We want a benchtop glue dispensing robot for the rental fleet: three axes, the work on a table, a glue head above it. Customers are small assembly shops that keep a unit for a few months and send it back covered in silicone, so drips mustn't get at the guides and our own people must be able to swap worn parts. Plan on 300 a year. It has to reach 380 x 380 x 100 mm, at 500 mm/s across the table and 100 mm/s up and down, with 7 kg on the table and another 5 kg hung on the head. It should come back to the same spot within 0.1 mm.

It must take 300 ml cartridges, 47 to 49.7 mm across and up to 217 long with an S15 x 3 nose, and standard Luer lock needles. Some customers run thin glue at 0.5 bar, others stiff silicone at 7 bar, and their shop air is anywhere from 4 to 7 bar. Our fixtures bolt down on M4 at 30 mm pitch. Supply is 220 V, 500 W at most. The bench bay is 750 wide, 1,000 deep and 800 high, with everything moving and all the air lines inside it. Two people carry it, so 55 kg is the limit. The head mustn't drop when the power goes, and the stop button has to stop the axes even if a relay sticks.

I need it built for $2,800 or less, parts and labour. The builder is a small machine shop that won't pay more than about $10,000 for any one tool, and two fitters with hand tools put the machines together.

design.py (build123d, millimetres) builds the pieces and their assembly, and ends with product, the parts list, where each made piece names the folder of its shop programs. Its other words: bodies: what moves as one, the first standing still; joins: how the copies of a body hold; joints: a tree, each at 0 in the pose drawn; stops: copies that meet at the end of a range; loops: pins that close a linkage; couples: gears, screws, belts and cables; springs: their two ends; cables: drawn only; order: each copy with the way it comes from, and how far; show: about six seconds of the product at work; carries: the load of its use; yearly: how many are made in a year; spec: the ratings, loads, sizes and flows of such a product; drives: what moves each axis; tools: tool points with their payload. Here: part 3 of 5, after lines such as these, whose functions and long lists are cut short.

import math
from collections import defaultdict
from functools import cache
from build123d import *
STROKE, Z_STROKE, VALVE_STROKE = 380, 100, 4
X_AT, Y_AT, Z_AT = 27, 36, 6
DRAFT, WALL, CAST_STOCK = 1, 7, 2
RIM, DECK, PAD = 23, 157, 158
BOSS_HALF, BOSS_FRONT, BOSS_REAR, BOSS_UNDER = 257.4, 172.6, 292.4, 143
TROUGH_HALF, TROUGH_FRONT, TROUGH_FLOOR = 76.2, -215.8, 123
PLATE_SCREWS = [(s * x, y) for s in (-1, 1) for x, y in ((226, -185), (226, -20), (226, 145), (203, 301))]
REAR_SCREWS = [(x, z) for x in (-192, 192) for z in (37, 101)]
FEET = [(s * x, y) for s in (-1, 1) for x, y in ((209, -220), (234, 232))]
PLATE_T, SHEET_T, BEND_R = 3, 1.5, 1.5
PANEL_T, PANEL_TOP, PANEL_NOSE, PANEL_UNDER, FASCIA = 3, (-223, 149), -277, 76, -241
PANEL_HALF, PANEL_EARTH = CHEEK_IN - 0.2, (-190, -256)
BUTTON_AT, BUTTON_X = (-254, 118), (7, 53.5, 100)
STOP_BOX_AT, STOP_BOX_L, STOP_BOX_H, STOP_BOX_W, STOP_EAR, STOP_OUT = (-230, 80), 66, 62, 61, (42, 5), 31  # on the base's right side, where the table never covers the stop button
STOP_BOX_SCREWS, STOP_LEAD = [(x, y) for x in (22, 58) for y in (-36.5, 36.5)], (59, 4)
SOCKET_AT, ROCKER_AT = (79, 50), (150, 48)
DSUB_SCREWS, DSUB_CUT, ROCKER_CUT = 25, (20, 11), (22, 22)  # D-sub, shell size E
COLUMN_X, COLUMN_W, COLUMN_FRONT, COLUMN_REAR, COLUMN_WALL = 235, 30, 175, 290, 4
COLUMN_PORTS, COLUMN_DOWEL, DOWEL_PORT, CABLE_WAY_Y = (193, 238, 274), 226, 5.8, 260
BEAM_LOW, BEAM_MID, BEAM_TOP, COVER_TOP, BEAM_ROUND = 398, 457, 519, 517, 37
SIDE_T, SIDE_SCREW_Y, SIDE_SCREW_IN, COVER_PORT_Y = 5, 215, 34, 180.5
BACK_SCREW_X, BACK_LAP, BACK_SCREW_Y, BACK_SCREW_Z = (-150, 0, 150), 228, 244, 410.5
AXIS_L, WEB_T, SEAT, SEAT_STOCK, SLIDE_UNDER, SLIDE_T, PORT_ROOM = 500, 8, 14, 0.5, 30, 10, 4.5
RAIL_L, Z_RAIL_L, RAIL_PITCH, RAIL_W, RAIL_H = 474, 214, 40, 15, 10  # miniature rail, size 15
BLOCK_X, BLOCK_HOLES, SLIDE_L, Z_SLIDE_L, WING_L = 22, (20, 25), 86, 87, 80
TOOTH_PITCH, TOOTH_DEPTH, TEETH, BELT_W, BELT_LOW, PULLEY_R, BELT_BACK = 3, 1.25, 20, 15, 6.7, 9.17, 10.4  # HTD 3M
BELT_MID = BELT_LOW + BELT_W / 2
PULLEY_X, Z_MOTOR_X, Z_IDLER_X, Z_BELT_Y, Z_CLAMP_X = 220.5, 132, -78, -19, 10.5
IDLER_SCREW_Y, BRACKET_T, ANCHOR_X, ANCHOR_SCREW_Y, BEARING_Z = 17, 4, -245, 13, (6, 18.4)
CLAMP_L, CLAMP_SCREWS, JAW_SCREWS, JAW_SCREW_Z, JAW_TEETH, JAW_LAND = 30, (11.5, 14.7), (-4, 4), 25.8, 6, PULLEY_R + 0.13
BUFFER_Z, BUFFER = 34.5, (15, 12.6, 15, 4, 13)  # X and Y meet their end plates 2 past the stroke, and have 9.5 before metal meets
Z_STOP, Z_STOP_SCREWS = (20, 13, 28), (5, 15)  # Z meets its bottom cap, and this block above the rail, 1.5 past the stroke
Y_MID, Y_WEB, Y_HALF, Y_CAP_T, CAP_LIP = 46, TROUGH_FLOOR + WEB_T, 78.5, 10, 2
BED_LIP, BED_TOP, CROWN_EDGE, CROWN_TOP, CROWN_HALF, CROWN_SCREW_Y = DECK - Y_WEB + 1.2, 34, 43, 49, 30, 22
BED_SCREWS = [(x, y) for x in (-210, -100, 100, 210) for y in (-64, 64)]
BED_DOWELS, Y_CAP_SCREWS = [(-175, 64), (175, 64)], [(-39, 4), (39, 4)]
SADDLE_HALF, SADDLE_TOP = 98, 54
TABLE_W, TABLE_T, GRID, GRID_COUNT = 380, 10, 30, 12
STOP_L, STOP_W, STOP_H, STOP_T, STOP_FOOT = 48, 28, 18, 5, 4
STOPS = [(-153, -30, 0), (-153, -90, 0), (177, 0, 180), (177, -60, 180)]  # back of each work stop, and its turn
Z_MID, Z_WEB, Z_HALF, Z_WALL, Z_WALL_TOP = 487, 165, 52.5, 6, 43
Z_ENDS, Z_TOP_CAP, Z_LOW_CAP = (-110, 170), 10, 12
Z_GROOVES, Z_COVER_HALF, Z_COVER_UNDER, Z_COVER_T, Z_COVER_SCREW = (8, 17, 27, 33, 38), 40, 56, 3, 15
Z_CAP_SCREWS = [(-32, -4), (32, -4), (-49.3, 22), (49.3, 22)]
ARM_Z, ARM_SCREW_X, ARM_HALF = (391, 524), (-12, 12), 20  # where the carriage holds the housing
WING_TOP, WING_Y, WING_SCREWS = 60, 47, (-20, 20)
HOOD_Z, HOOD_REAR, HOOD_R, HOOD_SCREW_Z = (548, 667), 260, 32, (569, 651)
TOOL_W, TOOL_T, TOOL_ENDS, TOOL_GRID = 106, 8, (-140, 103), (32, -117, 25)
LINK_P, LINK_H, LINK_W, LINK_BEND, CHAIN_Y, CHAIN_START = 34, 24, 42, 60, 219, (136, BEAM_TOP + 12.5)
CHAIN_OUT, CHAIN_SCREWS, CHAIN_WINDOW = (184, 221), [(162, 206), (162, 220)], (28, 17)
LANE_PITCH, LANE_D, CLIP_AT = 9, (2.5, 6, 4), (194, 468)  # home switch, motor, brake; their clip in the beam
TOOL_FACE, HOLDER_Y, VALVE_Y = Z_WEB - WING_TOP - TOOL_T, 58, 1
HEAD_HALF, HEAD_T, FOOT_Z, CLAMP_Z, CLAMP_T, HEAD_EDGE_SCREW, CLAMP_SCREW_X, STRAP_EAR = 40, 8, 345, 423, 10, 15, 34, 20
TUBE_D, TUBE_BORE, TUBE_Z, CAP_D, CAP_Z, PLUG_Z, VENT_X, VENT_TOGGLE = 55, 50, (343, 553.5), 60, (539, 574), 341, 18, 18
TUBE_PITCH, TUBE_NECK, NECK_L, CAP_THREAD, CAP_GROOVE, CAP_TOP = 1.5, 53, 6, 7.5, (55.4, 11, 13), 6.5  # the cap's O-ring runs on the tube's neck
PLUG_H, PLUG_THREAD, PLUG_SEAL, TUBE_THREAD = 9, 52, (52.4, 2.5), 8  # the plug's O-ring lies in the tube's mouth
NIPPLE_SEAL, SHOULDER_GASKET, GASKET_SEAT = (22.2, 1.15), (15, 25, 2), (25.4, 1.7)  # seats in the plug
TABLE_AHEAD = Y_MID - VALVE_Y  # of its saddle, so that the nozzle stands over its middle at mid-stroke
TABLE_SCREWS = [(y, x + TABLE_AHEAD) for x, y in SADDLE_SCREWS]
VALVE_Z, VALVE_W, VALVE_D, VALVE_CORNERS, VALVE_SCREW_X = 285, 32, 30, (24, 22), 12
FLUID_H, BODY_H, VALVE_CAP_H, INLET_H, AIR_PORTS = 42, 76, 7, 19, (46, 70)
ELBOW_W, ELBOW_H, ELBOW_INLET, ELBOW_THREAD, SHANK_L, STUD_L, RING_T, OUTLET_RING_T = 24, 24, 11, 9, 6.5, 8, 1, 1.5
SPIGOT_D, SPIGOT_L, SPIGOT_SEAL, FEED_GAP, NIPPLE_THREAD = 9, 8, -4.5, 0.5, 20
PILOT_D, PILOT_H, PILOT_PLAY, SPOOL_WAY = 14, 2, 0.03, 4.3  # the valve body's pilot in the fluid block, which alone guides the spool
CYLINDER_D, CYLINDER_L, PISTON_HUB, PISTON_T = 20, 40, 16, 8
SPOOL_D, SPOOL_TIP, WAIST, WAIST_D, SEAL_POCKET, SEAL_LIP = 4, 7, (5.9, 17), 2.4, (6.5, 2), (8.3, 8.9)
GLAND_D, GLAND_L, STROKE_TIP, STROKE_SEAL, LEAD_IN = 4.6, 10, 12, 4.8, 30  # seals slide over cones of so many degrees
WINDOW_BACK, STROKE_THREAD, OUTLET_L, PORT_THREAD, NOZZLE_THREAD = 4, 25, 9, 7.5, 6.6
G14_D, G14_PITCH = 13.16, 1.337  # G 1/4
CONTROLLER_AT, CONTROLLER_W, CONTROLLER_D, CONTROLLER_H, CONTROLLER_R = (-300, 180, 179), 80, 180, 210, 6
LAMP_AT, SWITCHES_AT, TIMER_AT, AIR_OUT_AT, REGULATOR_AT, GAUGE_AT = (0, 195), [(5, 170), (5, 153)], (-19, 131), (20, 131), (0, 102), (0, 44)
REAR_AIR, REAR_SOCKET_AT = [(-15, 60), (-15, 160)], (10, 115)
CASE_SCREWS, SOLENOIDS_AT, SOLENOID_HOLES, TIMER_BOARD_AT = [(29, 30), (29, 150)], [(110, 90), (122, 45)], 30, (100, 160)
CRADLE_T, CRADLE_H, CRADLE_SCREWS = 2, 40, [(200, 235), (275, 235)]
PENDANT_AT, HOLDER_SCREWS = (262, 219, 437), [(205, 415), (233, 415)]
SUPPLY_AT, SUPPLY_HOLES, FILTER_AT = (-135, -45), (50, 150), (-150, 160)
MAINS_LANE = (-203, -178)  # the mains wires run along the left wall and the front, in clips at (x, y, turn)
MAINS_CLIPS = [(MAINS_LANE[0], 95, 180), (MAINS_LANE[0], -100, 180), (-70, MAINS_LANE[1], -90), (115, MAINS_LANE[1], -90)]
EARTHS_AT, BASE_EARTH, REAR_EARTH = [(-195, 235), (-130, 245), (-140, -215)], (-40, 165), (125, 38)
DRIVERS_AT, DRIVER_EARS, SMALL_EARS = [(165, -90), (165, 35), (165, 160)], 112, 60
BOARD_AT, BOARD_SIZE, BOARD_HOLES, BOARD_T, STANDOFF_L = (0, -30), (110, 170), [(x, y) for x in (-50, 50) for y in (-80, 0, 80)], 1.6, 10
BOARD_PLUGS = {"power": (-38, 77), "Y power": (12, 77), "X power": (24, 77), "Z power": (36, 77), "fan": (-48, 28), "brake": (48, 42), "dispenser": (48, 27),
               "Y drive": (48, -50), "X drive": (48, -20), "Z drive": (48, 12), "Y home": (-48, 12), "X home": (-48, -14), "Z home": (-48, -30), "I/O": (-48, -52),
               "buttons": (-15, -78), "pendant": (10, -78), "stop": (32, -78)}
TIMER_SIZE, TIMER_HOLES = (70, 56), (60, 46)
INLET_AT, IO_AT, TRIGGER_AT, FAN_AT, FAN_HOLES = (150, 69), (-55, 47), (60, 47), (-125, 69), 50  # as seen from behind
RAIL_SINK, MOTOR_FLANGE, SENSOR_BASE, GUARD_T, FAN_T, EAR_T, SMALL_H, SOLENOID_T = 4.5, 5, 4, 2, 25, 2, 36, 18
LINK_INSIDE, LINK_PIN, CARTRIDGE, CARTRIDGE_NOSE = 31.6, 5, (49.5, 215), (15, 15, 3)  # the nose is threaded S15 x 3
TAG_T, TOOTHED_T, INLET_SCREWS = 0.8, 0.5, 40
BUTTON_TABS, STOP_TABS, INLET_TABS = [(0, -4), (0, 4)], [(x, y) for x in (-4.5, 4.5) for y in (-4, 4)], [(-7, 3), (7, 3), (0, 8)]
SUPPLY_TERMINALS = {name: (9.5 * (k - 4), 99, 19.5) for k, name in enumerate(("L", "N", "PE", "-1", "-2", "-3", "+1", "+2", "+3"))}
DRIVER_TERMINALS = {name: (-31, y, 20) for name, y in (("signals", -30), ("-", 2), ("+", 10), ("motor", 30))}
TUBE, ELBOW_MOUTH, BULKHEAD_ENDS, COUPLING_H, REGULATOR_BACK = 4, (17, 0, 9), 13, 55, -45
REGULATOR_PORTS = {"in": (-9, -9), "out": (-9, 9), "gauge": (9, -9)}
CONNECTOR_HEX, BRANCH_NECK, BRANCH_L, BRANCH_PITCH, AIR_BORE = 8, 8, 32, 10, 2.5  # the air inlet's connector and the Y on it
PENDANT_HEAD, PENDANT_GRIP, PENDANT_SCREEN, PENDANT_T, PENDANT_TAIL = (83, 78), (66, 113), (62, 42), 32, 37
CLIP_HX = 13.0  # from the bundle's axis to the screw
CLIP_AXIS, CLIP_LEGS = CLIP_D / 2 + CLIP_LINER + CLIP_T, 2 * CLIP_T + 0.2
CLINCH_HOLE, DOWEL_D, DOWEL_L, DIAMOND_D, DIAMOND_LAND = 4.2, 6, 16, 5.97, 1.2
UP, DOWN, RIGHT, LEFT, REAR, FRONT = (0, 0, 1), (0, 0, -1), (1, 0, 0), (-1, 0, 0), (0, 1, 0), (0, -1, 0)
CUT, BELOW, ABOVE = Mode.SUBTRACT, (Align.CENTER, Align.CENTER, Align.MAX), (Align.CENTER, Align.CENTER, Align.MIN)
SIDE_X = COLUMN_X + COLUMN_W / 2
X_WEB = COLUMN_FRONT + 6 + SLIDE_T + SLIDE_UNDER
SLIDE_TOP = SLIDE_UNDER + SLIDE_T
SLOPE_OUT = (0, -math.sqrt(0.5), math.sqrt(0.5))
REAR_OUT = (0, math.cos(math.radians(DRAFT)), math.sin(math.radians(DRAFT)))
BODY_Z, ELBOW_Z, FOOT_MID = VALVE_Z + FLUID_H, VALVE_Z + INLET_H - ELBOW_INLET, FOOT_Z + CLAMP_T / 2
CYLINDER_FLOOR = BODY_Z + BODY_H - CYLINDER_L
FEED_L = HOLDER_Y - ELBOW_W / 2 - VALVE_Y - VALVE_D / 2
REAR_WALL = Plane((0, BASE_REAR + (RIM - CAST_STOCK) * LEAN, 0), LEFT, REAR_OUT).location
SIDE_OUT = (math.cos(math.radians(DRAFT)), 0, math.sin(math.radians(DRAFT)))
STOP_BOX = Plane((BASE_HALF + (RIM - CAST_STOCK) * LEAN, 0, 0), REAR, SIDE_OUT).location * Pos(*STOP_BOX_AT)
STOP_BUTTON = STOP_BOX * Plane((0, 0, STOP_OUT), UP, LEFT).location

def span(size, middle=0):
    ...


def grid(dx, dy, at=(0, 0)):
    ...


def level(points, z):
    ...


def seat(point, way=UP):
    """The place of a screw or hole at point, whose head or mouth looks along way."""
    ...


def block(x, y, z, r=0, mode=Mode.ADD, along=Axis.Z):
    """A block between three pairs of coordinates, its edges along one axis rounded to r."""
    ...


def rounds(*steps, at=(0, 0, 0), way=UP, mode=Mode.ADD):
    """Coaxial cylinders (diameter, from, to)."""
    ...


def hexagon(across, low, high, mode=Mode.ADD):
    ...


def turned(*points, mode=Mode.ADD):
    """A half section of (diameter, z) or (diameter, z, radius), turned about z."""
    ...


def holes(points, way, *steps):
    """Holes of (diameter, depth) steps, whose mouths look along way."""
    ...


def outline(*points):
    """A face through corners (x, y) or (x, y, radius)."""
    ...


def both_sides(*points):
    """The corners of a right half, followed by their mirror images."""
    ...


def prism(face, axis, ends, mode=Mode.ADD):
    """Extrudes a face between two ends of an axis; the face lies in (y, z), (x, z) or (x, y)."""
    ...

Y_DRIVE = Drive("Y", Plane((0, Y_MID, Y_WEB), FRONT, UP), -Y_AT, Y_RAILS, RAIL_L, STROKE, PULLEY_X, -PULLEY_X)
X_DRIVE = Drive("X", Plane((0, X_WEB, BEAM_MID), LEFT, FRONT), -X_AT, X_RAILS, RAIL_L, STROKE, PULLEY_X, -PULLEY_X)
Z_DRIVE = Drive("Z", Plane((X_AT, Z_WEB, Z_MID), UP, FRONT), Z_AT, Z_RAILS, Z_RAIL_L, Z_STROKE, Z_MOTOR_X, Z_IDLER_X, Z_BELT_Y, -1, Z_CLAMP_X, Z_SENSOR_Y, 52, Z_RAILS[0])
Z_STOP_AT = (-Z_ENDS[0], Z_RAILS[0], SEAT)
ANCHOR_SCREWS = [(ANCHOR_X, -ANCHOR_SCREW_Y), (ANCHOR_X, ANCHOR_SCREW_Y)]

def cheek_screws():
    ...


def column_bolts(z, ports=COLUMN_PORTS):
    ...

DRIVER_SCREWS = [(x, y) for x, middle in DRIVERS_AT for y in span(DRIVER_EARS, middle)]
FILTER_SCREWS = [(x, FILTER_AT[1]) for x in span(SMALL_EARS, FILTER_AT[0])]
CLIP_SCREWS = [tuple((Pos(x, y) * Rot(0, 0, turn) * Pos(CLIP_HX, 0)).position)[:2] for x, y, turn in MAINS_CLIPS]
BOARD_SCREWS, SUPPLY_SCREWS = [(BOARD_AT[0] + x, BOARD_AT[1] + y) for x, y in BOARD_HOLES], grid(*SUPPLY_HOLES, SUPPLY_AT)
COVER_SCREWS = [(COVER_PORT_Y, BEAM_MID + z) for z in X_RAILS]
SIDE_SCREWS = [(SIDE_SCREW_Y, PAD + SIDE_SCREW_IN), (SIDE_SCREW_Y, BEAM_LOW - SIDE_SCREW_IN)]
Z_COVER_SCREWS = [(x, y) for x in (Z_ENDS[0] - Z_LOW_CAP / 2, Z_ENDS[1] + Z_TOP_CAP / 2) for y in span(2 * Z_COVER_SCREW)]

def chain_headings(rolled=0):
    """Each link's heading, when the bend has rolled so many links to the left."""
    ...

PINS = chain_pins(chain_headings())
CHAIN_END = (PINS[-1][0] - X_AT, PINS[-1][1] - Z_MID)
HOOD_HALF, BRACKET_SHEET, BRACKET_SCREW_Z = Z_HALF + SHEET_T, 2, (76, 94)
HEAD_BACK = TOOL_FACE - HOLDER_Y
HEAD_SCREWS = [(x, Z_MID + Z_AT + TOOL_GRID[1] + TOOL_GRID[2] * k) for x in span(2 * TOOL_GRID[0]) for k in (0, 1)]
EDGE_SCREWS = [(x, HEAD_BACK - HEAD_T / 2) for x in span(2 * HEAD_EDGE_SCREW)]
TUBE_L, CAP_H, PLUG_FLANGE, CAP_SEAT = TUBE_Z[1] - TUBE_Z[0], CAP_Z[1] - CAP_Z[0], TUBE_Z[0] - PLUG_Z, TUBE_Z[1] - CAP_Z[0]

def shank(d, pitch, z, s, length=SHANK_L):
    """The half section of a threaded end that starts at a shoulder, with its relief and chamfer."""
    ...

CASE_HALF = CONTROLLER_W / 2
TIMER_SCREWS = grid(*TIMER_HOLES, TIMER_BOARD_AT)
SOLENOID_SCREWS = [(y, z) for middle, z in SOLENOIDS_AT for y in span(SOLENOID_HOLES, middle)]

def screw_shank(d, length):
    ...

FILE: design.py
def make_bulkhead_connector():
    """The tube goes into its threaded end; the hexagon is tapped M5."""
    with BuildPart() as connector:
        hexagon(14, 0, CONNECTOR_HEX)
        rounds((12, -BULKHEAD_ENDS, 0))
        holes([(0, 0, CONNECTOR_HEX)], UP, (5, 6))
        holes([(0, 0, -BULKHEAD_ENDS)], DOWN, (TUBE + 0.1, 12), (AIR_BORE, BULKHEAD_ENDS + CONNECTOR_HEX))
    return connector.part


def make_air_branch():
    """A Y that swivels on its stud, which seals on a captive ring; the tubes go in from z."""
    mouths, fork = [(0, y, BRANCH_L) for y in span(BRANCH_PITCH)], BRANCH_NECK + 5
    with BuildPart() as branch:
        rounds((5, -4, 0), (8, 0, BRANCH_NECK))
        hexagon(10, 0, 5)
        block(span(BRANCH_PITCH), span(2 * BRANCH_PITCH), (BRANCH_NECK, BRANCH_L - 2), 4.9)
        for mouth in mouths:
            rounds((8, -2, 0), at=mouth)
        holes(mouths, UP, (TUBE + 0.1, 12), (AIR_BORE, BRANCH_L - fork))
        rounds((AIR_BORE, -4, fork), mode=CUT)
        block(span(3), span(BRANCH_PITCH + 3), span(3, fork), mode=CUT)
    return branch.part


def make_quick_coupling():
    with BuildPart() as coupling:
        turned((0, -6), (G14_D, -6), (G14_D, 0), (16, 0), (16, 7), (18, 7), (18, 14), (17, 14), (17, 16), (18, 16), (18, 23), (13, 24), (13, 41), (9, 41), (9, 43), (11, 43), (11, 50), (7, COUPLING_H), (0, COUPLING_H))
        hexagon(17, 0, 6)
        hexagon(13, 26, 36)
        rounds((TUBE + 0.1, -6, COUPLING_H), mode=CUT)
    return coupling.part


def make_vent_valve():
    with BuildPart() as valve:
        hexagon(8, 0, 4)
        rounds((5, -5, 0), (6, 4, 10))
        prism(outline((0, 7), (10, 7.5), (VENT_TOGGLE, 7, 1), (VENT_TOGGLE, 12, 1), (10, 10), (0, 10)), "y", span(3))  # turns with the cap, 3 clear of the tool plate
    return valve.part


def make_clamp_lever():
    """The handle points along x."""
    with BuildPart() as lever:
        turned(*screw_shank(5, 30), (5, 0), (10, 0), (10, 4), (13, 4), (13, 17, 2), (6, 17), (6, 15), (0, 15))
        prism(outline((4, 8), (18, 11), (34, 12, 2), (34, 18, 2), (17, 17), (4, 16)), "y", span(8))
    return lever.part


def make_needle_adapter():
    """The male Luer lock of ISO 80369-7: a 6 % cone, 7.5 long, in a collar whose thread is drawn plain."""
    with BuildPart() as adapter:
        turned((0, -13.5), (8.6, -13.5), (10, -12.5), (10, 0), *shank(8, 1, 0, 1), (0, SHANK_L))
        hexagon(12, -11, 0)
        rounds((8, -13.5, -8.5), mode=CUT)
        turned((0, -16), (4, -16), (4.45, -8.5), (0, -8.5))
        rounds((2, -16, SHANK_L), mode=CUT)
    return adapter.part


def make_cartridge():
    (d, length), (nose, tip, _), bore = CARTRIDGE, CARTRIDGE_NOSE, CARTRIDGE[0] - 2.5
    with BuildPart() as cartridge:
        turned((10, -tip), (nose - 2, -tip), (nose, 1 - tip), (nose, 0), (d - 2, 0), (d, 1), (d, length), (bore, length), (bore, length - 20), (0, length - 20), (0, length - 22), (bore, length - 22), (bore, 1.5), (10, 1.5))
    return cartridge.part


def make_regulator():
    with BuildPart() as regulator:
        block(span(36), span(36), (REGULATOR_BACK, -SHEET_T), 4)
        rounds((30, -SHEET_T, 8), (12, 8, 20))
        holes(level(REGULATOR_PORTS.values(), REGULATOR_BACK), DOWN, (TUBE + 0.1, 12))
    return regulator.part


def fluted_knob(d, low, high, bore, flutes):
    with BuildPart() as knob:
        turned((bore, low), (d, low), (d - 1, high, 1.5), (0, high), (0, high - 4), (bore, high - 4))
        with Locations((0, 0, low + 3)), PolarLocations(d / 2 + 0.2, flutes):
            Cylinder(d / 24 + 0.4, high, align=ABOVE, mode=CUT)
    return knob.part


def make_regulator_knob():
    return fluted_knob(28, 8.2, 33, 12.1, 16)


def make_timer_knob():
    return fluted_knob(15, 5.5, 18, 6, 12)


def make_potentiometer():
    with BuildPart() as pot:
        rounds((16, -10, -SHEET_T), (7, -SHEET_T, 5))
        rounds((6.05, -4, 5), mode=CUT)
    return pot.part

def make_potentiometer_shaft():
    with BuildPart() as shaft:
        rounds((6, -4, 14))
    return shaft.part


def make_lamp():
    with BuildPart() as lamp:
        turned((0, -12), (6, -12), (6, 0), (8, 0), (8, 1.5), (4, 2), (4, 3.5, 1.4), (0, 3.5))
    return lamp.part


def make_gauge_case():
    with BuildPart() as case:
        turned((0, -32), (10, -32), (10, -22), (40, -22), (40, 0), (44, 0), (44, 4.3, 1.5), (36.5, 4.3), (36.5, 3.5), (38, 3.5), (38, 2.5), (36.5, 2.5), (36.5, 0), (38, 0), (38, -2), (0, -2))
        holes([(0, 0, -32)], DOWN, (TUBE + 0.1, 12))
    return case.part


def make_gauge_dial():
    with BuildPart() as dial:
        rounds((38, -2, 0))
        with PolarLocations(15.5, 21, -45, 283.5):
            Box(3.5, 0.6, 0.6, mode=CUT)
        holes([(0, 0, 0)], UP, (2, 2))
    return dial.part


def make_gauge_pointer():
    with BuildPart() as pointer:
        rounds((2, -2, 0), (4, 0, 1.5))
        prism(outline((-7, -1.2), (14, -0.3), (14, 0.3), (-7, 1.2)), "z", (0.8, 1.3))
    return pointer.part


def make_gauge_window():
    with BuildPart() as window:
        rounds((38, 0, 1))
    return window.part


@cache
def make_solenoid_valve():
    with BuildPart() as valve:
        block(span(44), span(18), (0, SOLENOID_T), 1)
        block((-48, -22), span(22), (0, SOLENOID_T), 2)
        holes([(x, 0, 0) for x in span(SOLENOID_HOLES)], DOWN, (3, 6))
        holes([(x, 0, SOLENOID_T) for x in (-8, 8)], UP, (TUBE + 0.1, 10))
    return valve.part


# Bought parts: teach pendant; x points out of its face


def pendant_outline(inset=0):
    (head, high), (grip, low) = PENDANT_HEAD, PENDANT_GRIP
    side = [(grip / 2 - inset, inset - low, 8 - inset), (grip / 2 - inset, inset), (head / 2 - inset, inset, 1), (head / 2 - inset, high - 7 - inset, 9 - inset)]
    return outline(*side, (0, high + 2 - inset, 110), *[(-p[0], *p[1:]) for p in side[::-1]])


def make_pendant_shell():
    with BuildPart() as shell:
        prism(pendant_outline(), "x", (0, PENDANT_T))
        fillet(shell.edges().group_by(Axis.X)[0] + shell.edges().group_by(Axis.X)[-1], 0.9)
        prism(pendant_outline(-1) - pendant_outline(0.5), "x", span(0.8, PENDANT_T / 2), CUT)  # the seam of its halves
        with Locations((PENDANT_T / 2, 0, -PENDANT_GRIP[1])):
            Cone(6, 11, 20, align=BELOW)
            Cone(4, 5.5, PENDANT_TAIL, align=BELOW)
    return shell.part


def make_pendant_face():
    with BuildPart() as face:
        prism(pendant_outline(3), "x", (PENDANT_T, PENDANT_T + 0.5))
        block((0, 40), span(PENDANT_SCREEN[0]), span(PENDANT_SCREEN[1], 38), mode=CUT)
    return face.part


def make_pendant_screen():
    with BuildPart() as screen:
        block((PENDANT_T, PENDANT_T + 0.3), span(PENDANT_SCREEN[0]), span(PENDANT_SCREEN[1], 38))
    return screen.part


def make_pendant_keys():
    with BuildPart() as keys:
        with BuildSketch(Plane.YZ.offset(PENDANT_T + 0.5)), Locations((0, -55)), GridLocations(17, 13.5, 3, 7):
            RectangleRounded(13.5, 10, 1.5)
        extrude(amount=0.6)
    return keys.part


@cache
def make_ferrite():
    with BuildPart() as ferrite:
        turned((6.2, -17), (17, -17, 3), (17, 17, 3), (6.2, 17))
    return ferrite.part


def make_cord_tie():
    with BuildPart() as tie:
        block(span(18), span(20), span(4), 4.2)
        block(span(15.6), span(17.6), span(4), 3, CUT)
    return tie.part


def make_pendant_plug():
    with BuildPart() as plug:
        prism(outline(*both_sides((6, 0), (6, 8), (16, 22, 2), (16, 40))), "x", span(15))
        block(span(8), span(17), (40, 46), 2)
    return plug.part


# Where each copy stands, what it moves with, and how it goes in

PLACES, BODIES, JOINS, COUPLES, JOINTS, STOPS_MET, MOTORS = defaultdict(list), defaultdict(list, frame=[]), [], [], [], [], {}
HERE = Location()


def spot(frame, *point):
    return [round(v, 3) for v in (frame * Pos(*point)).position]


def heading(frame, way):
    return [round(v, 5) for v in (frame * Pos(*way)).position - frame.position]


def place(piece, places, body="frame"):
    """Notes copies of a piece, and gives their names."""
    places = places if isinstance(places, list) else [places]
    names = [f"{piece}-{len(PLACES[piece]) + k + 1}" for k in range(len(places))]
    PLACES[piece] += places
    BODIES[body] += names
    return names


def step(names, way, travel):
    return {"put": names, "from": list(way), "travel": travel}


def put(piece, places, way=UP, travel=40, body="frame"):
    return step(place(piece, places, body), way, travel)


def group(name, steps, way, travel):
    return [{"group": name, "steps": steps}, step(["@" + name], way, travel)]


def latest(piece, back=0):
    return f"{piece}-{len(PLACES[piece]) - back}"


def screws(kind, d, length, frame, points, way, body="frame", lock=", thread lock"):
    """Screws whose heads bear at points of a frame, and look along way. All but the earth screws have a locking patch."""
    return put(f"{kind} screw M{d}x{length}{lock}", [frame * seat(p, way) for p in points], heading(frame, way), length + 10, body)


def pressed(piece, places, into, way, travel, body="frame"):
    fitting = put(piece, places, way, travel, body)
    JOINS.extend([name, into, "press"] for name in fitting["put"])
    return fitting


def bonded(pieces, places, way, travel, body="frame"):
    """The parts of a bought unit that don't move on each other."""
    return step([name for piece in pieces for name in place(piece, places, body)], way, travel)


EARTH_TAGS = {}


def fit_earth(frame, wall, **tags):
    """A toothed washer that bites through the coat, and ring terminals at their turns, on a screw through a wall; with no wall, on a screw into the face."""
    out, top = heading(frame, UP), TOOTHED_T + TAG_T * len(tags)
    EARTH_TAGS.update({name: frame * Pos(0, 0, TOOTHED_T + TAG_T * k) * Rot(0, 0, turn) for k, (name, turn) in enumerate(tags.items())})
    stack = [put("Toothed washer", frame, out, 12), *(put("Earth terminal", EARTH_TAGS[name], out, 12) for name in tags)]
    if not wall:
        return [*stack, screws("Button", 4, 6, frame, [(0, 0, top)], UP, lock=", earth")]
    return [screws("Button", 4, 12, frame, [(0, 0, -wall)], DOWN, lock=", earth"), *stack, put("Earth nut", frame * Pos(0, 0, top), out, 12)]


def joint(name, kind, on, at, axis, **more):
    JOINTS.append({"name": name, "type": kind, "on": on, "moves": more.pop("moves", name), "at": list(at), "axis": list(axis), **more})


def fit_drive(drive, slide, bed_body, body, axis):
    """Rails, motor, idler, belt, home switch and slide of one axis."""
    name, web, up, along, upright = drive.name, drive.web, drive.up, drive.along, drive is Z_DRIVE
    down, back, kind = heading(web, DOWN), heading(web, LEFT), "Z" if upright else "XY"
    rotor, wheel, motor, idler, clamp = f"{name} rotor", f"{name} idler", web * Pos(*drive.motor), web * Pos(*drive.idler), drive.slide * drive.clamp
    steps = [put(kind + " rail", [web * Pos(0, y, SEAT) for y in drive.rails], up, 40, bed_body),
             screws("Cap", 3, 12, web, level(drive.rail_screws, SEAT + RAIL_H - RAIL_SINK), UP, bed_body)]

    MOTORS[name] = motor * Pos(0, 0, -WEB_T) * Rot(0, 0, 90 if upright else 180)
    unit = place(kind + " motor stator", MOTORS[name], bed_body) + place(kind + " motor rotor", motor * Pos(0, 0, -WEB_T), rotor)
    steps += group(f"{name} motor", [{"put": unit}, put("Pulley", motor, up, 40, rotor),
                                     put("Set screw, thread lock", motor * seat((7.5, 0, 0), RIGHT), along, 15, rotor), put("Set screw, thread lock", motor * seat((0, 8, 0), REAR), drive.across, 15, rotor)], down, 90)
    steps.append(screws("Cap", 5, 12, web, level(drive.motor_screws, -WEB_T - MOTOR_FLANGE), DOWN, bed_body))

    bracket = [put("Idler bracket", idler, up, 40, bed_body), pressed("Idler pin", idler, latest("Idler bracket"), up, 20, bed_body)]
    bearings = [put("Idler", idler, up, 30, wheel)]
    for z, way in zip(BEARING_Z, (down, up)):
        if way is up:
            bearings.append(put("Bearing spacer", idler * Pos(0, 0, BEARING_Z[0] + 5), up, 20, bed_body))
        bearings.append(step(place("Bearing inner ring", idler * Pos(0, 0, z), bed_body) + place("Bearing outer ring", idler * Pos(0, 0, z), wheel), way, 15))
        JOINS.append([latest("Bearing outer ring"), latest("Idler"), "press"])
    bracket += group(f"{name} idler wheel", bearings, up, 30) + [put("E-clip", idler * Pos(0, 0, BEARING_Z[1] + 5.1), back, 15, bed_body)]
    JOINS.append([latest("E-clip"), latest("Idler pin"), "snap"])
    steps += group(f"{name} tensioner", bracket, up, 50) + [screws("Cap", 4, 10, web, level(drive.idler_screws, BRACKET_T), UP, bed_body)]
    steps.append({"put": place(kind + " belt", idler, bed_body), "in_place": "wound"})  # an endless belt, looped over the flanges with the idler slid in
    jaws = [put("Belt clamp", clamp, up, 40, body), put("Belt jaw", clamp, heading(clamp, FRONT), 20, body), screws("Cap", 3, 12, clamp, [(x, 4, JAW_SCREW_Z) for x in JAW_SCREWS], FRONT, body)]
    steps += group(f"{name} belt clamp", jaws, up, 40)
    if not upright:
        steps += [put("Tension anchor", web * Pos(ANCHOR_X, 0, 0), up, 40), screws("Cap", 4, 25, web, level(ANCHOR_SCREWS, 20), UP), screws("Cap", 4, 12, web, [(ANCHOR_X, 0, BELT_MID)], LEFT)]
    steps += [put("Home switch", web * Pos(*drive.sensor), up, 40, bed_body), screws("Cap", 3, 8, web, level(drive.sensor_screws, SENSOR_BASE), UP, bed_body)]

    for x in (BLOCK_X, -BLOCK_X):
        steps.append(put(kind + " guide block", [drive.slide * Pos(x, y, SEAT) for y in drive.rails], *((along, 300) if upright and x > 0 else (back, 330)), body))
    if upright:
        stop = web * Pos(*Z_STOP_AT)
        steps += [put("Z stop", stop, up, 40, bed_body), screws("Cap", 4, 35, stop, [(x, 0, Z_STOP[2]) for x in Z_STOP_SCREWS], UP, bed_body)]
    half = (Z_SLIDE_L if upright else SLIDE_L) / 2
    buffers = [bonded(("Buffer stud", "Buffer"), drive.slide * seat((s * half, drive.buffer_y, BUFFER_Z), (-s, 0, 0)), heading(web, (s, 0, 0)), 20, body) for s in (-1, 1)]
    steps += group(f"{name} slide", [put(slide, drive.slide, up, 40, body), *buffers, put("Home flag", drive.slide * Pos(*drive.flag), down, 30, body),
                                     screws("Button", 3, 6, drive.slide, level(drive.flag_screws, SLIDE_UNDER - 1), DOWN, body)], up, 60)
    steps += [screws("Cap", 3, 8, drive.slide, level(drive.block_screws, SLIDE_TOP - 5.5), UP, body), screws("Cap", 3, 12, drive.slide, level(drive.clamp_screws, SLIDE_TOP - 5.5), UP, body)]

    sense = round(Vector(axis).dot(Vector(along)))
    joint(name, "slide", bed_body, spot(drive.slide, 0, 0, SLIDE_UNDER), axis, moves=body, range=list(span(drive.stroke, -sense * drive.at)))
    joint(rotor, "hinge", bed_body, spot(motor, 0, 0, 0), up)
    joint(wheel, "hinge", bed_body, spot(idler, 0, 0, BELT_MID), up)
    COUPLES.append({"follows": rotor, "drive": name, "ratio": -sense * drive.side * 360 / (TEETH * TOOTH_PITCH), "between": [latest("Pulley"), latest("Belt jaw")], "belt": latest(kind + " belt")})
    COUPLES.append({"follows": wheel, "drive": rotor, "between": [latest("Idler"), latest("Pulley")], "belt": latest(kind + " belt")})
    return steps


def fit_y_axis():
    web = Y_DRIVE.web
    steps = [put("Y bed", web)] + fit_drive(Y_DRIVE, "Saddle", "frame", "table", REAR)
    for turn in (0, 180):
        cap = web * Rot(0, 0, turn) * Pos(AXIS_L / 2, 0, 0)
        steps += [put("Y end cap", cap, heading(cap, RIGHT), 30), screws("Countersunk", 4, 16, cap, [(Y_CAP_T, *p) for p in Y_CAP_SCREWS], RIGHT)]
    dowels = [pressed(pin, web * Pos(*p, -WEB_T - WALL), "Base-1", UP, 60) for pin, p in zip(("Dowel", "Diamond pin"), BED_DOWELS)]
    return [*dowels, *group("Y axis", steps, UP, 130), screws("Cap", 5, 16, web, level(BED_SCREWS, 0), UP),
            put("Y cover", web), screws("Button", 3, 6, web, level(grid(AXIS_L + 8, 2 * CROWN_SCREW_Y), CROWN_TOP), UP)]


TABLE = Pos(0, Y_MID + Y_AT - TABLE_AHEAD, Y_WEB + SADDLE_TOP)


def fit_table():
    steps = [put("Table", TABLE, UP, 20, "table"), screws("Cap", 5, 12, TABLE, level(TABLE_SCREWS, TABLE_T - 5.5), UP, "table")]
    holes_x = (GRID_COUNT - 1) * GRID / 2
    steps.append(put("Work stop", [TABLE * Pos(x, y, TABLE_T) * Rot(0, 0, turn) for x, y, turn in STOPS], UP, 20, "table"))
    return steps + [screws("Cap", 4, 10, TABLE, [(holes_x if turn else GRID - holes_x, b, TABLE_T + STOP_FOOT) for _, y, turn in STOPS for b in span(GRID, y)], UP, "table")]


def fit_gantry():
    middle = (PAD + BEAM_LOW) / 2
    dowels = lambda z, into, way: pressed("Dowel", [Pos(*p) for p in column_bolts(z - DOWEL_L / 2, [COLUMN_DOWEL])], into, way, 20)
    steps = [dowels(PAD, "Base-1", UP), put("Column", [Pos(COLUMN_X, COLUMN_FRONT, middle), Pos(-COLUMN_X, COLUMN_FRONT, middle) * Rot(0, 180, 0)]), screws("Cap", 8, 30, HERE, column_bolts(BOSS_UNDER + 1), DOWN),
             *group("beam", [put("Beam", X_DRIVE.web), dowels(BEAM_LOW, "Beam-1", DOWN)], UP, 40), screws("Cap", 8, 25, HERE, column_bolts(BEAM_LOW + 8, COLUMN_PORTS[1:]), UP)]
    steps += fit_drive(X_DRIVE, "X carriage", "frame", "carriage", RIGHT)
    steps.append(pressed("Dowel", [seat((X_AT, Z_WEB + WEB_T + 10, z), FRONT) for z in ARM_Z], "X carriage-1", FRONT, 20, "carriage"))
    side = lambda s, length, points: screws("Countersunk", 4, length, HERE, [(s * (SIDE_X + SIDE_T), *p) for p in points], (s, 0, 0))
    return steps + [put("Right side cover", Pos(SIDE_X, 0, 0), RIGHT), side(1, 10, SIDE_SCREWS), put("X cover", Pos(0, COLUMN_FRONT, BEAM_MID), LEFT, 540), side(1, 16, COVER_SCREWS),
                    put("Left side cover", Pos(-SIDE_X, 0, 0), LEFT), side(-1, 10, SIDE_SCREWS), side(-1, 16, COVER_SCREWS)]


HOOD = Pos(X_AT, Z_WEB + WEB_T, Z_MID)


def fit_z_axis():
    web, body = Z_DRIVE.web, "carriage"
    steps = [put("Z housing", web, body=body)] + fit_drive(Z_DRIVE, "Z slider", body, "head", UP)
    for piece, s, end, t in (("Z bottom cap", -1, Z_ENDS[0], Z_LOW_CAP), ("Z top cap", 1, Z_ENDS[1], Z_TOP_CAP)):
        cap = web * Pos(end, 0, 0)
        steps += [put(piece, cap, (0, 0, s), 30, body), screws("Cap", 3, 12, cap, [(s * 6, *p) for p in Z_CAP_SCREWS[:2]], (s, 0, 0), body),
                  screws("Button", 3, 16, cap, [(s * t, *p) for p in Z_CAP_SCREWS[2:]], (s, 0, 0), body)]
    steps += [screws("Cap", 4, 25, web, [(Z_ENDS[0] - 6, Z_BELT_Y, BELT_MID)], LEFT, body), put("Z cover", web * Pos(0, 0, Z_COVER_UNDER), FRONT, 30, body),
              screws("Countersunk", 3, 8, web, level(Z_COVER_SCREWS, Z_COVER_UNDER + Z_COVER_T), UP, body)]
    bracket = Pos(X_AT - HOOD_HALF, CHAIN_Y, Z_MID)
    cover = [put("Motor cover", HOOD, body=body), pressed("Clinch nut", [bracket * seat((SHEET_T, 0, z), RIGHT) for z in BRACKET_SCREW_Z], "Motor cover-1", RIGHT, 10, body)]
    return [*group("Z axis", steps, FRONT, 130), screws("Cap", 5, 20, X_DRIVE.slide, [(x, BEAM_MID - z, SLIDE_UNDER + 5.5) for x in ARM_SCREW_X for z in ARM_Z], DOWN, body),
            *group("motor cover", cover, REAR, 110), *(screws("Button", 3, 6, HOOD, [(s * HOOD_HALF, -WEB_T / 2, z - Z_MID) for z in HOOD_SCREW_Z], (s, 0, 0), body) for s in (-1, 1)),
            put("Chain bracket", bracket, LEFT, 30, body), screws("Button", 3, 6, bracket, [(-BRACKET_SHEET, 0, z) for z in BRACKET_SCREW_Z], LEFT, body),
            put("Window grommet", bracket * Pos(0, 0, CHAIN_END[1]), LEFT, 35, body)]


HEADINGS = chain_headings()
LINK_BODIES = [f"link {k + 1}" for k in range(len(HEADINGS))]
LINKS = [Pos(x, CHAIN_Y, z) * Rot(0, -a, 0) for (x, z), a in zip(PINS, HEADINGS)]
CLIP = Plane((CLIP_AT[0], X_WEB + WEB_T, CLIP_AT[1]), RIGHT, REAR).location


def chain_bends(rolled=0):
    turns = chain_headings(rolled)
    return {body: before - after for body, before, after in zip(LINK_BODIES, [180] + turns, turns)}


def fit_chain():
    cover = Pos(0, COLUMN_REAR, BEAM_TOP)
    chain = [put("Chain hood", Pos(CHAIN_START[0] + LINK_P, CHAIN_Y, CHAIN_START[1]) * Rot(0, 0, 180)), screws("Button", 3, 8, HERE, level(CHAIN_SCREWS, BEAM_TOP + 2.5), UP)]
    for link, before, (body, bend) in zip(LINKS, ["frame"] + LINK_BODIES, chain_bends().items()):
        chain.append({"put": place("Chain link", link, body), "in_place": "threaded"})  # the links come snapped together
        joint(body, "hinge", before, spot(link, 0, 0, 0), REAR, limp=True, range=[-bend, LINK_BEND - bend])
    half = LINK_W / 2 + 0.2 + BRACKET_SHEET
    clip = bonded(("Clip band", "Clip liner"), CLIP, REAR, 30)
    return [clip, screws("Button", 5, 8, CLIP, [(CLIP_HX, 0, CLIP_LEGS)], UP), put("Beam cover", cover, (0, 0.7, 0.7), 20), screws("Button", 3, 6, HERE, [(x, BACK_SCREW_Y, BEAM_TOP) for x in BACK_SCREW_X], UP),
            screws("Button", 3, 6, HERE, [(x, COLUMN_REAR, BACK_SCREW_Z) for x in BACK_SCREW_X], REAR), *chain,
            *(pressed("Chain pin", seat((PINS[-1][0], CHAIN_Y + s * half, PINS[-1][1]), (0, s, 0)), "Chain bracket-1", (0, s, 0), 16, "carriage") for s in (-1, 1))]


HOLDER, VALVE = Pos(X_AT, HOLDER_Y, 0), Pos(X_AT, VALVE_Y, 0)
VALVE_TOP, PISTON_Z = BODY_Z + BODY_H, CYLINDER_FLOOR + VALVE_STROKE
PISTON_TOP = PISTON_Z + PISTON_HUB + PISTON_T
AIR_ELBOWS = [VALVE * Plane((0, -VALVE_D / 2, BODY_Z + z), (math.sin(math.radians(a)), 0, -math.cos(math.radians(a))), FRONT).location for z, a in zip(AIR_PORTS, (-20, 15))]


def fit_valve():
    on = lambda piece, z, way=UP, travel=30, body="head", frame=VALVE: put(piece, frame * Pos(0, 0, z), way, travel, body)
    plunger = [on("Piston", PISTON_Z, body="spool"), on("Piston seal", PISTON_TOP - PISTON_T / 2, body="spool"), on("Spool", VALVE_Z + SPOOL_TIP, DOWN, 20, "spool")]
    joint("valve", "slide", "head", spot(VALVE, 0, 0, PISTON_Z), UP, moves="spool", range=[-VALVE_STROKE, 0])
    STOPS_MET.extend({"joint": "valve", "at": at, "between": ["Piston-1", other]} for at, other in ((-VALVE_STROKE, "Valve body-1"), (0, "Stroke screw-1")))
    setting = [on("Stroke screw", PISTON_TOP), on("Lock nut", VALVE_TOP + VALVE_CAP_H, DOWN), on("Stroke seal", PISTON_TOP + STROKE_SEAL, DOWN)]
    tip = VALVE_Z - OUTLET_L - RING_T
    return [on("Fluid block", VALVE_Z), on("Spool seal", VALVE_Z + 10, DOWN), on("Outlet ring", VALVE_Z - OUTLET_RING_T, DOWN), on("Outlet", VALVE_Z, DOWN),
            on("Adapter ring", tip, DOWN), on("Needle adapter", tip, DOWN), on("Spool seal", BODY_Z - PILOT_H - 1), on("Valve body", BODY_Z),
            screws("Cap", 3, 35, VALVE, level(grid(*VALVE_CORNERS), VALVE_Z + 13), DOWN, "head"), on("Valve spring", CYLINDER_FLOOR, UP, 50), *group("plunger", plunger, UP, 120),
            on("Cylinder seal", VALVE_TOP - 0.6), on("Valve cap", VALVE_TOP), screws("Cap", 3, 10, VALVE, level(grid(*VALVE_CORNERS), VALVE_TOP + VALVE_CAP_H - 3.2), UP, "head"),
            *group("stroke setting", setting, UP, 30), put("Air elbow", AIR_ELBOWS[0], FRONT, 20, "head"), put("Air elbow", AIR_ELBOWS[1], FRONT, 20, "head")]


def fit_head():
    on = lambda piece, z, way=UP, travel=30, body="head": put(piece, HOLDER * Pos(0, 0, z), way, travel, body)
    plate, low, shoulder = Z_DRIVE.slide * Pos(0, 0, WING_TOP), FOOT_Z + CLAMP_T, PLUG_Z + PLUG_H
    bracket = [on("Head plate", low), on("Foot plate", FOOT_Z, DOWN), screws("Cap", 4, 16, HOLDER, level(EDGE_SCREWS, FOOT_Z), DOWN, "head"),
               on("Clamp saddle", CLAMP_Z), screws("Cap", 4, 16, HOLDER, level(EDGE_SCREWS, CLAMP_Z + CLAMP_T), UP, "head")]
    holder = [on("Holder plug", PLUG_Z), on("Plug seal", TUBE_Z[0] + 1.4), on("Shoulder gasket", shoulder - (GASKET_SEAT[1] + SHOULDER_GASKET[2]) / 2), on("Holder tube", TUBE_Z[0])]
    cap = [on("Holder cap", CAP_Z[0], body="cap"), on("Cap seal", CAP_Z[0] + sum(CAP_GROOVE[1:]) / 2, DOWN, body="cap"), put("Vent valve", HOLDER * Pos(VENT_X, 0, CAP_Z[1]), UP, 20, "cap"),
           on("Quick coupling", CAP_Z[1], body="cap")]
    joint("cap", "screw", "head", spot(HOLDER, 0, 0, CAP_Z[0]), UP, pitch=TUBE_PITCH, range=[0, 360 * math.ceil(CAP_SEAT / TUBE_PITCH)], comes_out=True, holds_by=["Cap seal-1", "Holder tube-1"])
    strap = lambda x: (x, -STRAP_EAR, CLAMP_Z + CLAMP_T / 2)
    feed, nipple = VALVE * seat((0, VALVE_D / 2, VALVE_Z + INLET_H), REAR), ELBOW_Z + ELBOW_H + RING_T
    pipe = [put("Feed tube", feed, FRONT, 20, "head"), put("Feed seal", feed * Pos(0, 0, SPIGOT_SEAL), FRONT, 20, "head"), put("Feed ring", feed * Pos(0, 0, FEED_L - RING_T), REAR, 20, "head")]
    return [put("Tool plate", plate, FRONT, 30, "head"), screws("Cap", 5, 12, plate, [(x, y, TOOL_T - 5.2) for x in WING_SCREWS for y in span(2 * WING_Y)], UP, "head"),
            *group("head bracket", bracket, FRONT, 30), screws("Cap", 4, 10, HOLDER, [(x, HEAD_BACK - HEAD_T + 4.2, z) for x, z in HEAD_SCREWS], FRONT, "head"),
            *group("holder", holder, UP, 100),
            *group("nipple", [on("Feed nipple", nipple), on("Nipple seal", PLUG_Z + NIPPLE_SEAL[1] / 2), on("Feed ring", nipple - RING_T, DOWN)], DOWN, 20),
            on("Feed elbow", ELBOW_Z, DOWN, 20), *group("feed tube", pipe, FRONT, 20), on("Clamp strap", CLAMP_Z, FRONT, 40),
            screws("Cap", 5, 30, HOLDER, [strap(-CLAMP_SCREW_X)], FRONT, "head"), put("Clamp lever", HOLDER * Plane(strap(CLAMP_SCREW_X), (0.5, 0, -math.sqrt(0.75)), FRONT).location, FRONT, 40, "head"),
            *group("valve", fit_valve(), FRONT, 30), screws("Cap", 3, 35, VALVE, [(x, 3.2 - VALVE_D / 2, FOOT_MID) for x in span(2 * VALVE_SCREW_X)], FRONT, "head"),
            on("Cartridge", shoulder, UP, 240), *group("holder cap", cap, UP, 40)]


def on_slope(x):
    return Plane((x, *BUTTON_AT), RIGHT, SLOPE_OUT).location


def on_front(x, y, z):
    return Plane((x, y, z), RIGHT, FRONT).location


SOCKET, ROCKER = on_front(SOCKET_AT[0], FASCIA, SOCKET_AT[1]), on_front(ROCKER_AT[0], FASCIA, ROCKER_AT[1])


def fit_nut(piece, frame, z, inside=True, travel=40):
    """A panel nut with its face at z, behind the panel or in front of it."""
    at = frame * Pos(0, 0, z) * Rot(180 * inside, 0, 0)
    return put(piece, at, heading(at, UP), travel)


def fit_rocker(body, rocker, frame, panel, name):
    unit = place(body, frame) + place(rocker, frame, name)
    JOINS.append([unit[0], panel, "snap"])
    joint(name, "hinge", "frame", spot(frame, 0, 0, 1), heading(frame, REAR), range=[0, 20], holds_by=unit)
    return step(unit, heading(frame, UP), 35)


def fit_d_sub(frame):
    return [put("D-sub socket", frame, heading(frame, UP), 20), put("Jack screw", [frame * Pos(x, 0, 1) for x in span(DSUB_SCREWS)], heading(frame, UP), 15)]


def fit_round_socket(frame):
    return [put("Round socket", frame, heading(frame, DOWN), 20), fit_nut("Socket nut", frame, 0, False, 20)]


def fit_control_panel():
    steps = [put("Control panel", HERE)]
    for x, name in zip(BUTTON_X, ("reset", "pause", "start")):
        unit = place("Button body", on_slope(x)) + place("Button cap", on_slope(x), name)
        steps += [step(unit, SLOPE_OUT, 40), fit_nut("Button nut", on_slope(x), -PANEL_T, travel=30)]
        joint(name, "slide", "frame", spot(on_slope(x), 0, 0, 0), SLOPE_OUT, range=[-2, 0], holds_by=unit)
    steps += [fit_rocker("Mains switch body", "Mains switch rocker", ROCKER, "Control panel-1", "mains switch"), pressed("Switch boot", ROCKER, "Mains switch body-1", REAR, 30),
              put("Panel seal", HERE, REAR, 20), *fit_d_sub(SOCKET), *fit_earth(Pos(*PANEL_EARTH, PANEL_UNDER + PANEL_T), PANEL_T, front=90)]
    JOINS.append(["Panel seal-1", "Control panel-1", "glue"])
    return group("control panel", steps, FRONT, 90) + [screws("Countersunk", 4, 16, HERE, [p for p, way in cheek_screws() if way[0] == s], (s, 0, 0)) for s in (-1, 1)]


def fit_stop_button():
    """The guard is turned so that its openings look up and down, clear of the base."""
    unit = place("Stop button body", STOP_BUTTON) + place("Stop button head", STOP_BUTTON, "stop")
    joint("stop", "slide", "frame", spot(STOP_BUTTON, 0, 0, 0), FRONT, range=[-4, 0], holds_by=unit)
    steps = [put("Stop button box", STOP_BOX), put("Stop button guard", STOP_BUTTON * Rot(0, 0, 90), FRONT, 20), step(unit, FRONT, 70), fit_nut("Stop button nut", STOP_BUTTON, -PANEL_T)]
    return [*group("stop button", steps, SIDE_OUT, 40), screws("Cap", 4, 12, STOP_BOX, level(STOP_BOX_SCREWS, STOP_EAR[1]), UP)]


def on_rear(at, z=SHEET_T):
    return REAR_WALL * Pos(*at, z)


FAN = on_rear(FAN_AT, 0) * Rot(180, 0, 0)


def fit_rear_panel():
    inside = heading(REAR_WALL, DOWN)
    behind = lambda at, pitch: [on_rear((x, at[1]), 0) * Rot(180, 0, 90) for x in span(pitch, at[0])]
    steps = [put("Rear panel", REAR_WALL), pressed("Clinch nut", behind(INLET_AT, INLET_SCREWS), "Rear panel-1", inside, 10), *fit_earth(on_rear(REAR_EARTH, 0) * Rot(180, 0, 0), SHEET_T, inlet=0, rear=180),
             put("Mains inlet", on_rear(INLET_AT), REAR_OUT), screws("Countersunk", 3, 8, on_rear(INLET_AT), [(x, 0, 3) for x in span(INLET_SCREWS)], UP),
             *fit_d_sub(on_rear(IO_AT)), put("D-sub nut", behind(IO_AT, DSUB_SCREWS), inside, 15), *fit_round_socket(on_rear(TRIGGER_AT)), bonded(("Fan frame", "Fan rotor"), FAN, inside, 20),
             screws("Button", 4, 30, REAR_WALL, level(grid(FAN_HOLES, FAN_HOLES, FAN_AT), SHEET_T), UP), put("Fan nut", [FAN * Pos(*p, FAN_T) for p in grid(FAN_HOLES, FAN_HOLES)], inside, 15)]
    return group("rear panel", steps, REAR_OUT, 50) + [screws("Button", 4, 6, REAR_WALL, level(REAR_SCREWS, SHEET_T), UP)]


PLATE = Pos(0, 0, RIM)
BOARD = PLATE * Pos(*BOARD_AT, STANDOFF_L - PLATE_T)

def fit_bottom_plate():
    main, rear, front = (PLATE * Pos(*p) for p in EARTHS_AT)
    steps = [put("Bottom plate", PLATE), pressed("Standoff", [PLATE * Pos(*p, -PLATE_T) for p in BOARD_SCREWS], "Bottom plate-1", DOWN, 20),
             bonded(("Foot stud", "Foot"), [PLATE * Pos(*p, -PLATE_T) for p in FEET], DOWN, 30), put("Foot nut", [PLATE * Pos(*p) for p in FEET], UP, 30),
             *fit_earth(main, PLATE_T, supply=-80), *fit_earth(rear, PLATE_T, to_rear=0, to_base=-90), *fit_earth(front, PLATE_T, to_front=180),
             put("Motion board", BOARD), screws("Button", 3, 6, BOARD, level(BOARD_HOLES, BOARD_T), UP),
             bonded(("Power supply", "Supply terminals"), PLATE * Pos(*SUPPLY_AT), UP, 40), screws("Button", 4, 6, PLATE, level(SUPPLY_SCREWS, -PLATE_T), DOWN),
             put("Stepper driver", [PLATE * Pos(*p) for p in DRIVERS_AT]), put("Mains filter", PLATE * Pos(*FILTER_AT)), screws("Button", 3, 6, PLATE, level(DRIVER_SCREWS + FILTER_SCREWS, EAR_T), UP),
             *(bonded(("Clip band", "Clip liner"), PLATE * Pos(x, y) * Rot(0, 0, turn), UP, 30) for x, y, turn in MAINS_CLIPS), screws("Button", 5, 8, PLATE, level(CLIP_SCREWS, CLIP_LEGS), UP)]
    return [*fit_earth(Pos(*BASE_EARTH, TROUGH_FLOOR - WALL) * Rot(180, 0, 0), 0, base=180), *group("electrics", steps, DOWN, 60), screws("Button", 4, 10, PLATE, level(PLATE_SCREWS, -PLATE_T), DOWN)]


CASE = Pos(*CONTROLLER_AT)
TIMER = CASE * Plane((CASE_HALF - STANDOFF_L, *TIMER_BOARD_AT), FRONT, LEFT).location
SOLENOID, FEED_SOLENOID = (CASE * Plane((CASE_HALF - SHEET_T, *at), FRONT, LEFT).location for at in SOLENOIDS_AT)
PENDANT = Pos(*PENDANT_AT)


def on_case(at):
    return CASE * on_front(at[0], 0, at[1])


def behind_case(at):
    return CASE * Plane((at[0], CONTROLLER_D, at[1]), LEFT, REAR).location


AIR_INLET = behind_case(REAR_AIR[0]) * Pos(0, 0, -SHEET_T) * Rot(0, 180, 0)
AIR_BRANCH = AIR_INLET * Pos(0, 0, CONNECTOR_HEX)


def fit_controller():
    chassis, gauge, regulator, timer = "Controller chassis-1", on_case(GAUGE_AT), on_case(REGULATOR_AT), on_case(TIMER_AT)
    steps = [put("Controller chassis", CASE), pressed("Standoff", [CASE * seat((CASE_HALF, *p), LEFT) for p in TIMER_SCREWS], chassis, RIGHT, 20),
             *(pressed("Clinch nut", [CASE * seat(p, way) for p in level(CASE_SCREWS, z)], chassis, way, 10) for z, way in ((2 * SHEET_T, UP), (CONTROLLER_H - 2 * SHEET_T, DOWN))),
             put("Timer board", TIMER, LEFT, 90), screws("Button", 3, 6, TIMER, level(grid(*TIMER_HOLES), BOARD_T), UP),
             put("Solenoid valve", [SOLENOID, FEED_SOLENOID], LEFT, 90), screws("Button", 3, 6, CASE, [(CASE_HALF, *p) for p in SOLENOID_SCREWS], RIGHT),
             step(place("Regulator", regulator) + place("Regulator knob", regulator, "pressure"), REAR, 45), fit_nut("Regulator nut", regulator, 0, False),
             step(place("Gauge case", gauge) + place("Gauge dial", gauge) + place("Gauge pointer", gauge * Rot(0, 0, -55)) + place("Gauge window", gauge * Pos(0, 0, 2.5)), FRONT, 45), fit_nut("Gauge nut", gauge, -SHEET_T),
             step(place("Potentiometer", timer) + place("Potentiometer shaft", timer, "time"), REAR, 25), fit_nut("Potentiometer nut", timer, 0, False, 20),
             pressed("Timer knob", timer, "Potentiometer shaft-1", FRONT, 20, "time"),
             put("Lamp", on_case(LAMP_AT), FRONT, 20), fit_nut("Lamp nut", on_case(LAMP_AT), -SHEET_T, travel=20), *fit_round_socket(behind_case(REAR_SOCKET_AT))]
    JOINS.extend([["Gauge dial-1", "Gauge case-1", "press"], ["Gauge pointer-1", "Gauge dial-1", "press"]])
    joint("time", "hinge", "frame", spot(timer, 0, 0, 5), FRONT, range=[-150, 150], holds_by=["Potentiometer-1", "Potentiometer shaft-1"])
    joint("pressure", "hinge", "frame", spot(regulator, 0, 0, 12), FRONT, holds_by=["Regulator-1", "Regulator knob-1"])  # the knob ends at the regulator's own stops after several turns
    for at, colour, name in zip(SWITCHES_AT, ("Power", "Mode"), ("power switch", "mode switch")):
        steps.append(fit_rocker(f"{colour} switch body", f"{colour} switch rocker", on_case(at), chassis, name))
    for piece, frame in (("Bulkhead union", on_case(AIR_OUT_AT)), ("Bulkhead connector", AIR_INLET), ("Bulkhead union", behind_case(REAR_AIR[1]))):
        steps += [put(piece, frame, heading(frame, UP), 25), fit_nut("Bulkhead nut", frame, -SHEET_T, travel=20)]
    steps += [put("Air branch", AIR_BRANCH, FRONT, 20), put("Controller cover", CASE, LEFT, 100), screws("Button", 3, 6, CASE, level(CASE_SCREWS, CONTROLLER_H), UP)]
    return [put("Cradle", CASE, LEFT), screws("Button", 4, 6, HERE, [(-SIDE_X - SIDE_T - CRADLE_T, *p) for p in CRADLE_SCREWS], LEFT), *group("air controller", steps, UP, 90),
            screws("Button", 3, 8, CASE, level(CASE_SCREWS, -CRADLE_T), DOWN), put("Round plug", [on_rear(TRIGGER_AT), behind_case(REAR_SOCKET_AT)], REAR, 20)]


CORD_START = Vector(PENDANT_AT) + Vector(PENDANT_T / 2, 0, -PENDANT_GRIP[1] - PENDANT_TAIL)
PENDANT_CORD = [tuple(CORD_START + Vector(p)) for p in (  # hangs in a hank
    (0, 0, 0), (0, 0, -105), (-1, -4, -148), (-1, -44, -200), (-6, -36, -240), (-7, 10, -240), (-7, 0, -145), (-10, 22, -66), (-6, 76, -86), (-1, 0, -143), (8, 14, -175),
    (8, 14, -246), (-13, -32, -246), (-9, 0, -145), (-9, -36, -131), (-9, -36, -118))]


def fit_pendant():
    unit = [name for piece in ("shell", "face", "screen", "keys") for name in place(f"Pendant {piece}", PENDANT)]
    JOINS.append([unit[0], "Pendant holder-1", "rests"])
    return [put("Pendant holder", PENDANT, RIGHT), screws("Button", 4, 6, HERE, [(SIDE_X + SIDE_T + SHEET_T, *p) for p in HOLDER_SCREWS], RIGHT), step(unit, UP, 170),
            put("Ferrite", [Pos(*PENDANT_CORD[0][:2], 212), Pos(*PENDANT_CORD[-5][:2], 88)], RIGHT), put("Pendant plug", Pos(*PENDANT_CORD[-1]), FRONT, 80),
            put("Cord tie", Pos(CORD_START + Vector(-4.3, -1, -148)), RIGHT)]


ORDER = [{"put": place("Base", HERE)}, *fit_y_axis(), *fit_table(), *fit_gantry(), *fit_z_axis(), *fit_chain(), *fit_control_panel(), *fit_stop_button(), *fit_rear_panel(), *fit_bottom_plate(), *fit_head(), *fit_controller(), *fit_pendant()]




def cable(d, finish, *corners, bend=3.15, ease=0):
    """A run through corners (x, y, z) or (x, y, z, body), bent at so many diameters; one that hangs free curves over a share of its legs."""
    points, bodies = [Vector(*c[:3]) for c in corners], [c[3] if len(c) > 3 else "frame" for c in corners]
    legs = [b - a for a, b in zip(points, points[1:])]
    ways = [leg.normalized() for leg in legs]
    through = [(bodies[0], points[0], ways[0])]
    for k, (body, corner, before, after) in enumerate(zip(bodies[1:], points[1:], ways, ways[1:])):
        back = max(bend * d * math.tan(math.radians(before.get_angle(after)) / 2), ease * min(legs[k].length, legs[k + 1].length))
        through += [(body, corner - before * back, before), (body, corner + after * back, after)] if back > 0.5 else [(body, corner, after)]
    through.append((bodies[-1], points[-1], ways[-1]))
    return {"d": d, "finish": finish, "through": [[body, [round(v, 2) for v in point], [round(v, 4) for v in way]] for body, point, way in through]}


def lead(frame, x, y, z, out):
    """The end of a lead at a terminal, and its first corner, so far along the frame's z."""
    return [spot(frame, x, y, z), spot(frame, x, y, z + out)]


def riser(frame, point, height):
    """The end of a lead at a terminal that looks up, and the corner where it runs, so high over the bottom plate."""
    x, y, z = spot(frame, *point)
    return [(x, y, z), (x, y, RIM + height)]


def wire(d, colour, start, *rest):
    """From one end, by any corners, to another end."""
    return cable(d, colour + " rubber", *start, *rest[:-1], *rest[-1][::-1])


def board(plug, height, dx=0):
    x, y = BOARD_PLUGS[plug]
    return riser(BOARD, (x + dx, y, BOARD_T), height)


def supply(terminal, height):
    return riser(PLATE * Pos(*SUPPLY_AT), SUPPLY_TERMINALS[terminal], height)


def driver(axis, terminal, height):
    return riser(PLATE * Pos(*DRIVERS_AT["YXZ".index(axis)]), DRIVER_TERMINALS[terminal], height)


def box_tab(at, x, y, height):
    return riser(PLATE * Pos(*at), (x, y, SMALL_H), height)


def over_plate(x, y, height):
    return x, y, RIM + height


def mains_lane(side, high):
    """The corners of one of four wires in the mains clips, from the rear to the front."""
    x, y, z = MAINS_LANE[0] + 2 * side, MAINS_LANE[1] + 2 * side, CLIP_AXIS + 2 * high
    return [over_plate(x, 120 if side > 0 else 170, z), over_plate(x, y, z), over_plate(MAINS_CLIPS[-1][0] + 13, y, z)]


def mains_wires():
    """Live and neutral are sheathed single cores of 0.75 mm2. They lie on the bottom plate, and all other leads pass 10 or more above them."""
    inlet, wires = on_rear(INLET_AT), []
    for k, (colour, terminal) in enumerate((("brown", "L"), ("blue", "N"))):
        x, s = 30 * k - 15, 2 * k - 1
        wires += [wire(4, colour, lead(inlet, *INLET_TABS[k], -32, -20), *mains_lane(-1, s), lead(ROCKER, -6, 5.5 * s, -24, -28)),
                  wire(4, colour, lead(ROCKER, 6, 5.5 * s, -24, -34), *mains_lane(1, s)[::-1], over_plate(4 * k - 200, 205 + 12 * k, 66 + 6 * k), box_tab(FILTER_AT, x, 15, 66 + 6 * k)),
                  wire(4, colour, box_tab(FILTER_AT, x, -15, 52 + 5 * k), supply(terminal, 52 + 5 * k))]
    tail = {name: [spot(tag, x, 0, 2.2) for x in (18, 30)] for name, tag in EARTH_TAGS.items()}
    return wires + [wire(2.4, "green", *run) for run in (
        (lead(inlet, *INLET_TABS[2], -32, -24), spot(EARTH_TAGS["inlet"], 30, 0, 50), tail["inlet"]), (tail["supply"], over_plate(-187, 190, 42), over_plate(-187, 110, 42), supply("PE", 42)),
        (tail["rear"], over_plate(-80, 275, 30), tail["to_rear"]), (tail["base"], over_plate(-95, 185, 50), tail["to_base"]), (tail["front"], over_plate(-190, -200, 35), tail["to_front"]),
        (supply("-2", 32), supply("PE", 32)))]


def power_wires():
    """1.5 mm2 to the board; 0.75 mm2 behind its fuse and relay."""
    wires = [wire(3, "red", supply("+1", 44), board("power", 44, -2.5)), wire(3, "black", supply("-1", 48), board("power", 48, 2.5))]
    for k, axis in enumerate("YXZ"):
        wires += [wire(2.4, "red", board(f"{axis} power", 56 + 3 * k, -2.5), driver(axis, "+", 56 + 3 * k)), wire(2.4, "black", board(f"{axis} power", 65 + 3 * k, 2.5), driver(axis, "-", 65 + 3 * k)),
                  wire(3.5, "grey", board(f"{axis} drive", 40), driver(axis, "signals", 40))]
    return wires
